**Product: 1U cable management panel with rings, for 19-inch racks**

**Who and why**
- Installers in server rooms and wiring closets lead patch cords sideways from a patch panel or switch to the side of the cabinet.
- Loose cords pull on their plugs and hide the ports. The rings must carry them.

**Must fit**
- IEC 60297-3-100 rack, one unit (44.45 mm). Panel 482.6 x 43.65 mm; M6 screws at 465.1 x 31.75 mm; 450 mm clear between the posts.
- Nothing outside the unit, with rings open, closed or loaded.
- At most 75 mm in front of the posts.

**Cords**
- 24 cords per ring, 6 mm thick and 45 g/m, at half fill. Single cords up to 8 mm go in without unplugging.
- Free span between rings 100 mm at most. The outer rings start within 30 mm of the posts' opening edge.
- At either end the bundle hangs free for 0.3 m.

**Handling**
- Rings open and close with one hand, under 20 N, 200 times.
- A closed ring stays closed when its front is bumped with 10 N.
- A 20 N pull straight out on any closed ring neither opens it nor bends the panel for good.
- A broken ring is replaced from the aisle without tools.

**Other targets**
- Mass under 500 g.
- Indoors, 10 to 40 °C. Any non-metal part UL 94 V-0.
- 30,000 panels a year.
- Factory cost under €3.50 packed, tooling included.

**Maker**
- A mid-sized rack accessory firm. In house or nearby: laser cutting, bending, welding, presswork, wire forming, turning, die casting, extrusion, plastics moulding, plating and painting, plus the usual fastener trade.

## Design

**What the cords ask for**

I start with the load. Twenty-four cords of 45 g/m weigh 10.6 N per metre. An end ring carries about 0.1 m of run and 0.3 m of free drop, so 4.2 N. I design for 5 N, which leaves room for nearly 30 cords. The other loads come from hands: 20 N straight out, and 10 N against the front of a closed ring.

The span rule sets the number of rings. With rings 16 mm wide, four that reach to within 30 mm of the opening's edges leave about 109 mm free between them, which is too much. Five at 100 mm pitch leave 84 mm, and the outer ones start 17 mm from the edge.

**One strip, five loose rings**

Moulding the panel and rings as one piece would save a joint, but then a broken ring could not be replaced. So the panel is a plate and the rings are separate.

A 20 N pull on the middle ring, with the ears free to tilt on the posts, gives 20 x 465/4 = 2,330 N·mm. The weakest section runs through the ring's fixing holes, where 25.25 mm of the height is left. In 2.5 mm DC01 steel that is 88 MPa. In 2 mm it would be 138 MPa, about where the softest DC01 yields. At 3 mm the finished panel would weigh about 504 g, over the limit. So it is 2.5 mm.

A 1.5 mm plate with two 10 mm folds would also be stiff enough, but the folds eat most of the saving: it needs about 85% of the steel and adds a forming step. The cost aim favours the flat strip.

**A ring that opens without a hinge**

A plain ring with a fixed gap fails at once: a gap that passes an 8 mm cord also lets the 6 mm ones out. A separate gate on a pin would close it, but adds two pieces and their assembly to each of 150,000 rings a year. I make the ring as one moulded band whose free end is the gate.

The material must spring and be V-0. Acetal springs well but is hardly to be had in V-0, so I take a flame-retardant polyamide 6. The band is 16 mm wide and mostly 2.5 mm thick, with 3 mm in the lower arm. Inside it is roughly 49 x 34 mm. Less the corners and the gate's dip, that is about 1,450 mm²; 24 cords fill 680 mm² of it.

The upper arm dips into a ramp that ends 7.1 mm below the catch above it. A 6 mm cord slides down and in. A thicker one presses the ramp aside, and a swing of 15 degrees opens about 11 mm.

To close, the ramp swings up by some 31 degrees. Bending a uniform 2.5 mm wall that far over 25.5 mm would strain it by 1.25 x 0.54/25.5 = 2.6%, too much for a snap used 200 times. So I hollow the arm from below to 1.4, 0.9 and 1.2 mm. At a mean of 1.1 mm the strain averages 1.2%. A window along the middle splits most of this part into two leaves. Draft brings their outer edges just under 0.8 mm, so the resin must be rated V-0 at 0.75 mm.

The window leaves a cross bar 1.5 mm wide at the tip. It snaps up into a socket under the tip of the tab on the ring's base, between a thin sprung jaw and a stiff keeper. The throat is 2.3 - 1.2 = 1.1 mm, so the jaw gives about 0.4 mm. Cords pull the bar on to the jaw's lip, so the hold does not depend on the band keeping its spring. The keeper's face is plain: a level push of about 7 N on the thumb pad slides the bar down it and opens the ring before the leaves buckle. That protects the leaves, but costs resistance to bumps.

**Holding the ring on the plate**

Screws need a tool. Straight snap hooks would have to be released behind the plate, out of reach in the rack. A quarter-turn foot works from the front. An 8 mm boss sits in an 8.4 mm hole, and two lugs, 21 mm across, pass a level slot and turn behind the steel, each reaching 6.3 mm past the round hole.

Small pips take up the play. They leave 2.46 mm for a plate that measures about 2.64 mm with its coat, so the lugs bend by 0.18 mm. I estimate 9 N of grip from each.

The cords act about 37 mm in front of the plate, a moment of 185 N·mm. A web behind the hump at the foot of the ring props it against the plate's lower edge, 28.7 mm below the upper lug's pip, which then carries 6.4 N. Whether creep leaves that much grip has to be tested. Without the prop the ring would tip about its lower seat pips, the lug would need 14.8 N, and the grip would be lost.

A pawl on the ring's base drops its tooth into a 5 mm hole 16.5 mm below centre. The tooth is 4.6 mm wide, so the ring stays upright to about a degree. A fingernail lifts the pawl's tail to release it. The plate has the same hole above, so it fits either way up.

**Making them**

Laser cutting each plate means 1.6 m of cut and 20 pierces. At 30,000 a year a three-station progressive die pays: holes, key slots, blank. It asks for corners rounded to 1.25 mm and webs of about one thickness. The narrowest, 2.45 mm beside the rack slots, follows from the rack's hole pattern and the M6 slots. The plate is then brushed, phosphated and powder coated.

The ring is injection moulded, with the mould parted at the middle of the band's width, so its two halves form loop, socket, pawl and foot. The band's faces have 0.5 degrees of draft along the draw. Three slides form the front oval, the lower arm's slot, and the window with the notch in the tab. The rings are moistened before packing, because dry polyamide is brittle.

Nothing is bought in as a finished part; screws, washers and cage nuts belong to the rack. The factory gauges the coated plate, tries sample rings in it and packs one plate with five rings. The installer pushes each ring in on its side, turns it upright until the pawl clicks, screws the plate to the posts, lays in the cords and closes the rings.

**Check against the brief**

- Rack fit: met, by the standard's sizes and 11.5 x 7 mm slots.
- Inside the unit: met open and empty, with the ring 43.2 mm high and its top at 21.8 mm against 22.2 mm. Missed at the extremes. Closed, I estimate its top at 22.0 mm above centre, but 22.3 mm at the end of the tolerances, against 22.2 mm; the next panel starts at 22.6 mm. The ridge must sit lower, by a measure to be worked out with the gate, and that takes from the 1,450 - 2 x 680 = 90 mm² of room to spare. With 5 N in an open ring the front sinks about 3 mm, so the chin lies only 17.5 mm below centre. At 19.5 mm the front would sink to the unit's edge or a few tenths past and, closed and loaded for years, might creep 1.2 mm below. The higher chin costs about 2 x 49/2 = 49 mm² of room and leaves 2 - 1.2 = 0.8 mm to spare, as that 1.2 mm is a guess to be tested.
- Depth: met, 67.4 mm in front of the posts, of 75 mm allowed.
- Mass: met, 426 g against 500 g, of which the plate is 391 g.
- Cords: 24 at half fill, met at 47% now, to be measured again with the new ridge. Single 8 mm cords, met with the gate pressed aside.
- Spans: met, 84 mm of 100 mm and 17 mm of 30 mm.
- Cord load: the slotted arm sees 5 x 18.5 = 93 N·mm, 7.7 MPa. I estimate 9 MPa at the worst section, against 27 MPa allowed. To be tested.
- Hand force: estimated at 3 to 13 N to close and 3 to 7 N to open with the present latch; to be tested on the new one, which will need more. With cords in the ring, the finger must also steer the bar toward the plate, or it misses the socket. Whether one hand manages that in a full ring has to be tried.
- 200 cycles: to be tested. Opening by the ramp may strain the tightest rings' leaves to 2.5%. That is close to the 2.6% I turned down above, so the gate must rest nearer its socket and swing less; the angle has to be worked out, and 6 mm cords will then have to press the gate aside too. The bar moves back as it rises, so the slide that forms the window needs a new way past the jaw. After months closed, a gate springs back only in part, though cords still push it aside.
- 10 N bump: missed. A level push opens the ring at about 7 N on the pad and 8 N on the chin; the front just holds 10 N. Holding longer would overstrain the leaves. The shorter swing allows thicker ones, and with them the keeper needs a lip that holds the bar beyond 10 N; its size has to be worked out and tested, as both make closing and opening harder.
- 20 N pull: the plate meets it at 88 MPa against 140 MPa. The lugs bear 10 N each, and with cords in the upper one bears 10 + 6.4 = 16.4 N. That is over their grip of 9 N, so the ring starts to lift, and thicker lugs must grip harder. The closed latch should hold 25 N. Both are to be tested.
- Ring replaced without tools: met beside neighbours with flat fronts. Its corners sweep 23 mm from centre as it turns, past the unit's edge, so cords close above or below must be held aside. Beside other fronts this isn't settled: the band's corners must be trimmed to sweep less, or the buyer must rule such neighbours out.
- V-0 and temperature: V-0 is met by choice of grade, if it is rated at 0.75 mm. Temperature isn't shown: the snap is to be tested at 10 °C, creep and grip at 40 °C.
- Cost: not costed. The flat stamped plate, the one-piece ring and fitting on site serve it.

Two weak spots remain. A side push of about 18 x 10.5/65 = 3 N at the ring's front lifts a seat pip, so the ring rocks; the thicker lugs must cure this too, if need be with seat pips set wider. And a few newtons straight down on a closed ring's ridge overstrain the leaves; with the present swing, thicker ones would lift the closed ring out of its unit. The shorter swing must make room for them, and the push they bear has to be worked out.

The model that follows still has the old gate, latch, ridge and lugs. Open are:

- Gate, leaves and keeper: they hold up release, and the ring's mould with it.
- Ridge: it holds it up too, as it shapes the same mould.
- Lugs, seat pips and the band's corners: likewise.
- Tests and cost: release waits for these as well.

design.py (build123d, millimetres) builds the pieces and their assembly, and ends with product, the parts list, where each made piece names the folder of its shop programs. Its other words: bodies: what moves as one, the first standing still; joins: how the copies of a body hold; stops: copies that meet at the end of a range; order: each copy with the way it comes from, and how far; show: about six seconds of the product at work; stands: false if it is held, hung or bolted down; mounted: what a wall, door or bench holds; limbs: a latch, tab or flap that bends as part of its piece; carries: the load of its use; yearly: how many are made in a year; spec: the ratings, loads, sizes and flows of such a product; turn: leaves its place by turning; tools: tool points with their payload.

FILE: design.py
"""19-inch 1U cable management panel: a steel plate with five latching, quarter-turn cable rings."""
from math import radians, tan

from build123d import *


# Both pieces have y = 0 on the plate's front face and z = 0 at half its height.
# Plate, to IEC 60297-3-100 / EIA-310, 1U
PLATE_W, PLATE_H = 482.6, 43.65
PLATE_T = 2.5
PLATE_R = PLATE_T / 2  # a blanking punch has no sharp corners
RACK_X, RACK_Z = 465.1, 31.75
RACK_SLOT = (11.5, 7)  # for M6
CLIPS, CLIP_PITCH = 5, 100
KEY_D, KEY_SLOT = 8.4, (21.8, 5.8)  # keyhole for a clip's foot
LOCK_D, LOCK_Z = 5, 16.5  # the lower hole takes the pawl, the upper lets the plate fit either way up

# Clip: the outer face (y, z) of its band, from the tab round to the tip of the gate
BAND_W, EDGE_R, SMALL_R = 16, 0.5, 0.25
WALL, ARM_T, GATE_T = 2.5, 3, 2
DRAFT, CORE_DRAFT = 0.5, 1
BASE_T, TAB_L, TOP = 3, 15, 21.8
SPINE_Y = WALL - BASE_T
VALLEY, HUMP = (SPINE_Y, -11), (-9.5, -6)
HEEL, CHIN, FRONT_FOOT = (HUMP[0], -TOP), (-56.5, -17.5), (-65, -11)  # the chin lies high, to keep the loaded ring in its unit
PAD_FOOT, PAD_TOP, RIDGE = (-63, 13.5), (-53.5, 21.4), (-35, 18.8)  # the ridge lies low, to keep the latched ring in its unit
RAMP_FOOT = (-23, 7)
TIP = (-20.1, RAMP_FOOT[1])  # the tip levels out, so that a slide can form a flat cross bar
BAND = [(-TAB_L, TOP), (SPINE_Y, TOP), VALLEY, HUMP, HEEL, CHIN, FRONT_FOOT, PAD_FOOT, PAD_TOP, RIDGE, RAMP_FOOT, TIP]
BAND_T = 3 * [WALL] + 2 * [ARM_T] + 4 * [WALL] + 2 * [GATE_T]  # of each straight
BAND_R, END_R = [3, 3, -1.8, 4] + 5 * [3.5] + [-1], 0.9  # of each bend, less than 0 where it is hollow; of the ends

# The gate is the ramp at the band's end. It swings on two tapered leaves, hollowed out from below behind the thumb pad.
LEAF_T = (1.4, 0.9, 1.2)  # at their front, under the ridge and at their rear
LEAF_FRONT, LEAF_REAR, RELIEF_R = 15.5, 10, 2.7  # their lengths count from the ridge

# Base and its flanges: width, height, thickness, edge radius
BASE, FLANGE, BASE_Z = (20, 24, BASE_T, 1), (24, 22, 1.2, 0.5), 5

# Grip ribs: count, pitch, radius, height
PAD_RIBS, CHIN_RIBS, RIB_L = (7, 1.4, 0.6, 0.25), (2, 3.5, 1.2, 0.5), 13

# Openings
OVAL, OVAL_Z = (17, 8), 1.5
ARM_SLOT, ARM_SLOT_Y = (39, 8), -34
WINDOW_W, WINDOW_FRONT, CORNER_R = 8, -45.5, 1.5
BAR_L = 1.5  # the cross bar that the window leaves at the tip
BEVEL_L, BEVEL_H = 0.5, 0.9  # on the bar's upper front edge, so that it does not wedge in the socket as the gate turns
NOTCH_W, NOTCH_L, NOTCH_Z = 10, 7.5, 15  # its floor lies under the gusset
CORE_L = 50  # the openings run on this far, clear of the clip

# Tongue, and the socket under it: the cross bar snaps up between the lip of a sprung jaw in front and a stiff keeper behind.
# A pull on the ring draws the bar on to the jaw's lip. A push on the pad slides it down the keeper's plain face and opens the ring.
TONGUE_W, NOSE_Y = 7.2, -20
JAW_T, KEEPER_T = 0.9, 2.6  # the socket's roof is as thin as the jaw, and is most of its spring
SOCKET_W, JAW_LIP, LIP_Z, LIP_ANGLE = 2.3, 1.2, 16.8, 30
LEAD_IN, JAW_LEAD, KEEPER_LEAD = 30, 2.7, 3.4
TAPER, TAPER_Z, TAPER_L = 20, 19, 7  # of the sides of jaw and keeper
GUSSET_W, GUSSET_L, GUSSET_H = 14.5, 12, 6  # under the tab's root

# Quarter-turn foot: two ramped pips on its lugs draw four pips under the flanges on to the plate
BOSS_D, FOOT_L, POCKET = 8, 5, (9.4, 2.4)
LUGS, LUG_T = (21, 5), 2.1
GRIP = PLATE_T - 0.04  # with its coat the plate bends the lugs by 0.18
LUG_PIP, SEAT_PIP = (2.4, 0.8, FOOT_L - LUG_T - GRIP), (1.1, 0.6, 0.25)  # radius at the root and at the top, height
SEAT_PITCH, SEAT_GAP = (19, 21), 0.1

# Web behind the hump: it reaches under the pawl to the plate, and props the ring against the cords' weight
WEB_T, HUMP_WEB = 2, [(-2, -7.5), HUMP, (-12.5, -21), (0, -21.4), (0, -20), (-5.5, -20)]

# Pawl: it hangs from the base, and its square-flanked tooth stands in the plate's lower hole until a fingernail lifts its tail
PAWL, PAWL_W, PAWL_T = [(0, -6), (0, -17.9), (-1.3, -19.1)], 10, 1.1
TOOTH, TOOTH_IN, TOOTH_TILT = (4.6, 2.2), 1.6, 15  # its end lies flat on the plate while the pawl is bent

# The gate goes down to let cords in. A finger under the ramp snaps it into the socket, and one from above presses it out.
SWING_CENTRE, OPEN, LATCHED, ROOF = (-41, 17.8), -15, 31, 35.8


def make_plate():
    with BuildPart() as plate:
        with BuildSketch(Plane.XZ):
            RectangleRounded(PLATE_W, PLATE_H, PLATE_R)
            with GridLocations(RACK_X, RACK_Z, 2, 2):
                SlotOverall(*RACK_SLOT, mode=Mode.SUBTRACT)
            with GridLocations(CLIP_PITCH, 0, CLIPS, 1):
                Circle(KEY_D / 2, mode=Mode.SUBTRACT)
                SlotOverall(*KEY_SLOT, mode=Mode.SUBTRACT)
            with GridLocations(CLIP_PITCH, 2 * LOCK_Z, CLIPS, 2):
                Circle(LOCK_D / 2, mode=Mode.SUBTRACT)
        extrude(amount=-PLATE_T)
    return plate.part


def clip_openings():
    """The tapered rooms of the oval, the lower arm's slot, the window and the notch."""
    with BuildPart() as oval:
        with BuildSketch(Plane.XZ.offset(-PAD_FOOT[0] - ARM_T)), Locations((0, OVAL_Z)):
            SlotOverall(*OVAL, rotation=90)
        extrude(amount=CORE_L, taper=-CORE_DRAFT)
    with BuildPart() as slot:
        with BuildSketch(Plane.XY.offset(CHIN[1] + ARM_T + EDGE_R)), Locations((0, ARM_SLOT_Y)):
            SlotOverall(*ARM_SLOT, rotation=90)
        extrude(amount=-CORE_L, taper=-CORE_DRAFT)
    with BuildPart() as window:
        for rise, bevel in (0, 0), (WALL - BEVEL_H, 0), (WALL, BEVEL_L), (CORE_L, BEVEL_L):
            spread = 2 * rise * tan(radians(CORE_DRAFT))
            with BuildSketch(Plane.XY.offset(TIP[1] - WALL + rise)) as outline:
                with Locations((0, WINDOW_FRONT - spread / 2)):
                    Rectangle(WINDOW_W + spread, TIP[0] - BAR_L + bevel - WINDOW_FRONT + spread, align=(Align.CENTER, Align.MIN))
                front, rear = outline.vertices().group_by(Axis.Y)
                fillet(front, CORNER_R)
                fillet(rear, EDGE_R)
        loft(ruled=True)
    with BuildPart() as notch:
        with BuildSketch(Plane.XY.offset(NOTCH_Z)):
            RectangleRounded(NOTCH_W, 2 * NOTCH_L, CORNER_R)
        extrude(amount=CORE_L, taper=-CORE_DRAFT)
        fillet(notch.edges().group_by(Axis.Z)[0], EDGE_R)
    return oval.part, slot.part, window.part, notch.part


def heading(start, end):
    return (Vector(end) - Vector(start)).normalized()


def inside(corners, depths):
    """The corners of a line that runs inside these, each of its straights at its own depth."""
    corners = [Vector(corner) for corner in corners]
    shifts = [heading(a, b).rotate(Axis.Z, -90) * depth for a, b, depth in zip(corners, corners[1:], depths)]
    lines = [Axis(shift + a, heading(a, b)) for a, b, shift in zip(corners, corners[1:], shifts)]
    return [shifts[0] + corners[0], *(a.intersect(b) for a, b in zip(lines, lines[1:])), shifts[-1] + corners[-1]]


def rib_centres(start, end, count, pitch, radius, height):
    """Evenly spaced centres of round ribs on the band's outside, about the middle of one of its straights."""
    middle = sum(inside([start, end], [radius - height]), Vector()) / 2
    return [middle + heading(start, end) * pitch * (i - (count - 1) / 2) for i in range(count)]


def side_edges(part):
    """The edges round the leftmost and the rightmost face."""
    faces = part.faces().sort_by(Axis.X)
    return faces[0].edges() + faces[-1].edges()


def make_clip():
    ridge = Vector(RIDGE)
    jaw = NOSE_Y + JAW_T
    keeper = jaw + SOCKET_W
    back = keeper + KEEPER_T
    jaw_seat = LIP_Z + JAW_LIP / tan(radians(LIP_ANGLE))
    flare = tan(radians(LEAD_IN))
    openings = clip_openings()
    with BuildPart() as clip:
        # band
        with BuildSketch(Plane.YZ):
            with BuildLine():
                outer = [END_R, *map(abs, BAND_R), END_R]
                inner = [END_R, *(abs(radius - wall) for radius, wall in zip(BAND_R, BAND_T[1:])), END_R]
                FilletPolyline(*BAND, *inside(BAND, BAND_T)[::-1], radius=outer + inner[::-1], close=True)
            make_face()
        extrude(amount=BAND_W / 2, both=True, taper=DRAFT)
        fillet(side_edges(clip), EDGE_R)

        # relief under the ridge, which leaves the gate's leaves
        with BuildSketch(Plane.YZ):
            with BuildLine():
                leaf = [ridge + heading(RIDGE, PAD_TOP) * LEAF_FRONT, ridge, ridge + heading(RIDGE, RAMP_FOOT) * LEAF_REAR]
                Polyline([inside(leaf, 2 * [thickness + RELIEF_R])[i] for i, thickness in enumerate(LEAF_T)])
                offset(amount=RELIEF_R)
            make_face()
        extrude(amount=BAND_W / 2, both=True, taper=-DRAFT, mode=Mode.SUBTRACT)

        # base, flanges and pawl, cut off with draft just clear of the plate; then the pawl's tooth
        for width, height, thickness, radius in BASE, FLANGE:
            with BuildSketch(Plane.YZ), Locations((0, BASE_Z)):
                RectangleRounded(2 * thickness, height, 1.5 * radius)
            extrude(amount=width / 2, both=True, taper=DRAFT)
            fillet(side_edges(clip), radius)
        with BuildSketch(Plane.YZ) as pawl:
            Polygon(*PAWL, *inside(PAWL, 2 * [PAWL_T])[::-1], align=None)
            fillet(pawl.vertices().sort_by(Axis.Y)[:2], SMALL_R)
        extrude(amount=PAWL_W / 2, both=True, taper=DRAFT)
        fillet(clip.edges(Select.NEW).sort_by_distance((0, -PAWL_T, HUMP_WEB[0][1]))[:2], SMALL_R)
        for side in -1, 1:
            split(bisect_by=Plane.XZ.rotated((0, 0, side * DRAFT)).offset(SEAT_GAP))
        with BuildSketch(Location((0, (TOOTH_IN - PAWL_T / 2) / 2, -LOCK_Z), (90 + TOOTH_TILT, 0, 0))):
            SlotOverall(*TOOTH)
        extrude(amount=(TOOTH_IN + PAWL_T / 2) / 2, both=True)

        # gusset, which the notch parts into one under each arm of the tab
        with BuildSketch(Plane.YZ), Locations((SPINE_Y - WALL / 2, TOP - WALL / 2)):
            Polygon((0, 0), (-GUSSET_L, 0), (0, -GUSSET_H), align=None)
        extrude(amount=GUSSET_W / 2, both=True, taper=DRAFT)

        # tongue with jaw and keeper, whose sides taper to find the window
        with BuildSketch(Plane.YZ) as tongue:
            Polygon((back, TOP), (NOSE_Y, TOP), (NOSE_Y, LIP_Z - JAW_LEAD), (jaw + JAW_LIP - JAW_LEAD * flare, LIP_Z - JAW_LEAD),
                    (jaw + JAW_LIP, LIP_Z), (jaw, jaw_seat), (jaw, TOP - JAW_T), (keeper, TOP - JAW_T), (keeper, LIP_Z),
                    (keeper + KEEPER_LEAD * flare, LIP_Z - KEEPER_LEAD), (back, LIP_Z - KEEPER_LEAD), align=None)
            fillet(tongue.vertices().filter_by_position(Axis.Y, 0, jaw_seat), SMALL_R)
            fillet(tongue.vertices().filter_by_position(Axis.Y, jaw_seat + JAW_LIP, TOP).sort_by(Axis.X)[:3], EDGE_R)
        extrude(amount=TONGUE_W / 2, both=True, taper=DRAFT)
        with BuildSketch(Plane.XZ.offset(-back)), Locations((0, TAPER_Z)):
            Rectangle(BAND_W, TAPER_L, align=(Align.CENTER, Align.MAX))
            Trapezoid(TONGUE_W, TAPER_L, 90 - TAPER, rotation=180, align=(Align.CENTER, Align.MIN), mode=Mode.SUBTRACT)
        extrude(amount=back - NOSE_Y, mode=Mode.SUBTRACT)

        # grip ribs on the thumb pad and under the chin
        with BuildSketch(Plane.YZ):
            for start, end, (count, pitch, radius, height) in (PAD_FOOT, PAD_TOP, PAD_RIBS), (CHIN, FRONT_FOOT, CHIN_RIBS):
                with Locations(rib_centres(start, end, count, pitch, radius, height)):
                    Circle(radius)
        extrude(amount=RIB_L / 2, both=True, taper=DRAFT)

        # foot: a boss, pocketed from both sides, with two lugs and the pips that clamp the plate
        with BuildSketch(Plane.XZ.offset(-FOOT_L)):
            Circle(BOSS_D / 2)
        extrude(amount=FOOT_L + WALL)
        with BuildSketch(Plane.XZ.offset(-FOOT_L)):
            SlotOverall(*LUGS, rotation=90)
        extrude(amount=LUG_T)
        fillet(clip.edges(Select.NEW).group_by(Axis.Y)[0], SMALL_R)
        with BuildSketch(Plane.YZ), Locations((FOOT_L, 0)):
            SlotOverall(*POCKET)
        extrude(amount=BOSS_D, both=True, taper=-DRAFT, mode=Mode.SUBTRACT)
        with Locations(Plane.XZ.offset(-GRIP)), GridLocations(0, LUGS[0] - LUGS[1], 1, 2):
            Cone(*LUG_PIP, align=(Align.CENTER, Align.CENTER, Align.MAX))
        with Locations((0, 0, BASE_Z)), Locations(Plane.ZX), GridLocations(*SEAT_PITCH, 2, 2):
            Cone(*SEAT_PIP, align=(Align.CENTER, Align.CENTER, Align.MAX))

        # webs behind the hump and between the boss's pockets
        with BuildSketch(Plane.YZ) as webs:
            Polygon(*HUMP_WEB, align=None)
            fillet(webs.vertices().sort_by_distance(HUMP_WEB[-1])[0], CORNER_R)
            Rectangle(FOOT_L, BOSS_D / 2, align=(Align.MIN, Align.CENTER))
        extrude(amount=WEB_T / 2, both=True)

        add(openings, mode=Mode.SUBTRACT)
    return clip.part


CLIP_XS = [(i - (CLIPS - 1) / 2) * CLIP_PITCH for i in range(CLIPS)]
AXIS_Z = PLATE_H / 2

if __name__ == "__main__":
    plate, clip = make_plate(), make_clip()
    assembly = Compound(children=[
        Location((0, 0, AXIS_Z)) * plate,  # Plate-1
        *[Location((x, 0, AXIS_Z)) * clip for x in CLIP_XS],  # Clip
    ])

CLIP_NAMES = [f"Clip-{i + 1}" for i in range(CLIPS)]
ARM_NAMES = [f"latch arm {i + 1}" for i in range(CLIPS)]
ARM_BOX = [[-BAND_W, SWING_CENTRE[0], 0], [BAND_W, (TIP[0] + NOSE_Y) / 2, TOP]]
CABLE_LOAD = 5  # newtons in each ring: some 30 cords and their drop at the panel's end

product = {
    "name": "19-inch 1U cable management panel with five rings",
    "yearly": 30000,
    "pieces": {
        "Plate": {"folder": "plate", "material": "steel DC01", "finish": "#b4b7ba paint"},  # powder coat
        "Clip": {"folder": "clip", "material": "PA6 V0", "finish": "#c9cac6 plastic"},
    },
    "bodies": {"panel": ["Plate-1", *CLIP_NAMES]},
    "joins": [[name, "Plate-1", "snap"] for name in CLIP_NAMES],  # a quarter-turn bayonet, of which only the pawl snaps
    "limbs": [{"name": arm, "of": name, "box": ARM_BOX, "at": [x, SWING_CENTRE[0], AXIS_Z + SWING_CENTRE[1]],
               "axis": [1, 0, 0], "range": [OPEN, ROOF]} for arm, name, x in zip(ARM_NAMES, CLIP_NAMES, CLIP_XS)],
    "stops": [{"joint": arm, "at": ROOF, "between": [arm, name]} for arm, name in zip(ARM_NAMES, CLIP_NAMES)],
    "order": [{"put": ["Plate-1"]},
              *[{"put": [name], "turn": {"at": [x, 0, AXIS_Z], "axis": [0, 1, 0], "angle": 90}, "from": [0, -1, 0], "travel": 2 * FOOT_L}
                for name, x in zip(CLIP_NAMES, CLIP_XS)]],
    "show": [{"move": dict.fromkeys(ARM_NAMES, angle), "seconds": seconds}
             for angle, seconds in [(OPEN, 1.2), (0, 0.8), (LATCHED, 1.5), (LATCHED, 1.5), (0, 1)]],
    "carries": [{"on": [name], "newtons": CABLE_LOAD} for name in CLIP_NAMES],
    "stands": False,
    "mounted": ["Plate-1"],  # by four M6 screws, cage nuts and toothed washers that bond it through the coat; they belong to the rack
    "spec": {"size": [PLATE_W, 70, 44], "grams": 426, "mates": [["Plate-1", "rack 19 1U"]],  # the rings open or latched
             "swap": {"pull": [0, -1, 0], "grip": "Clip-3", "tools": True}},  # a screwdriver for the rack's screws
}
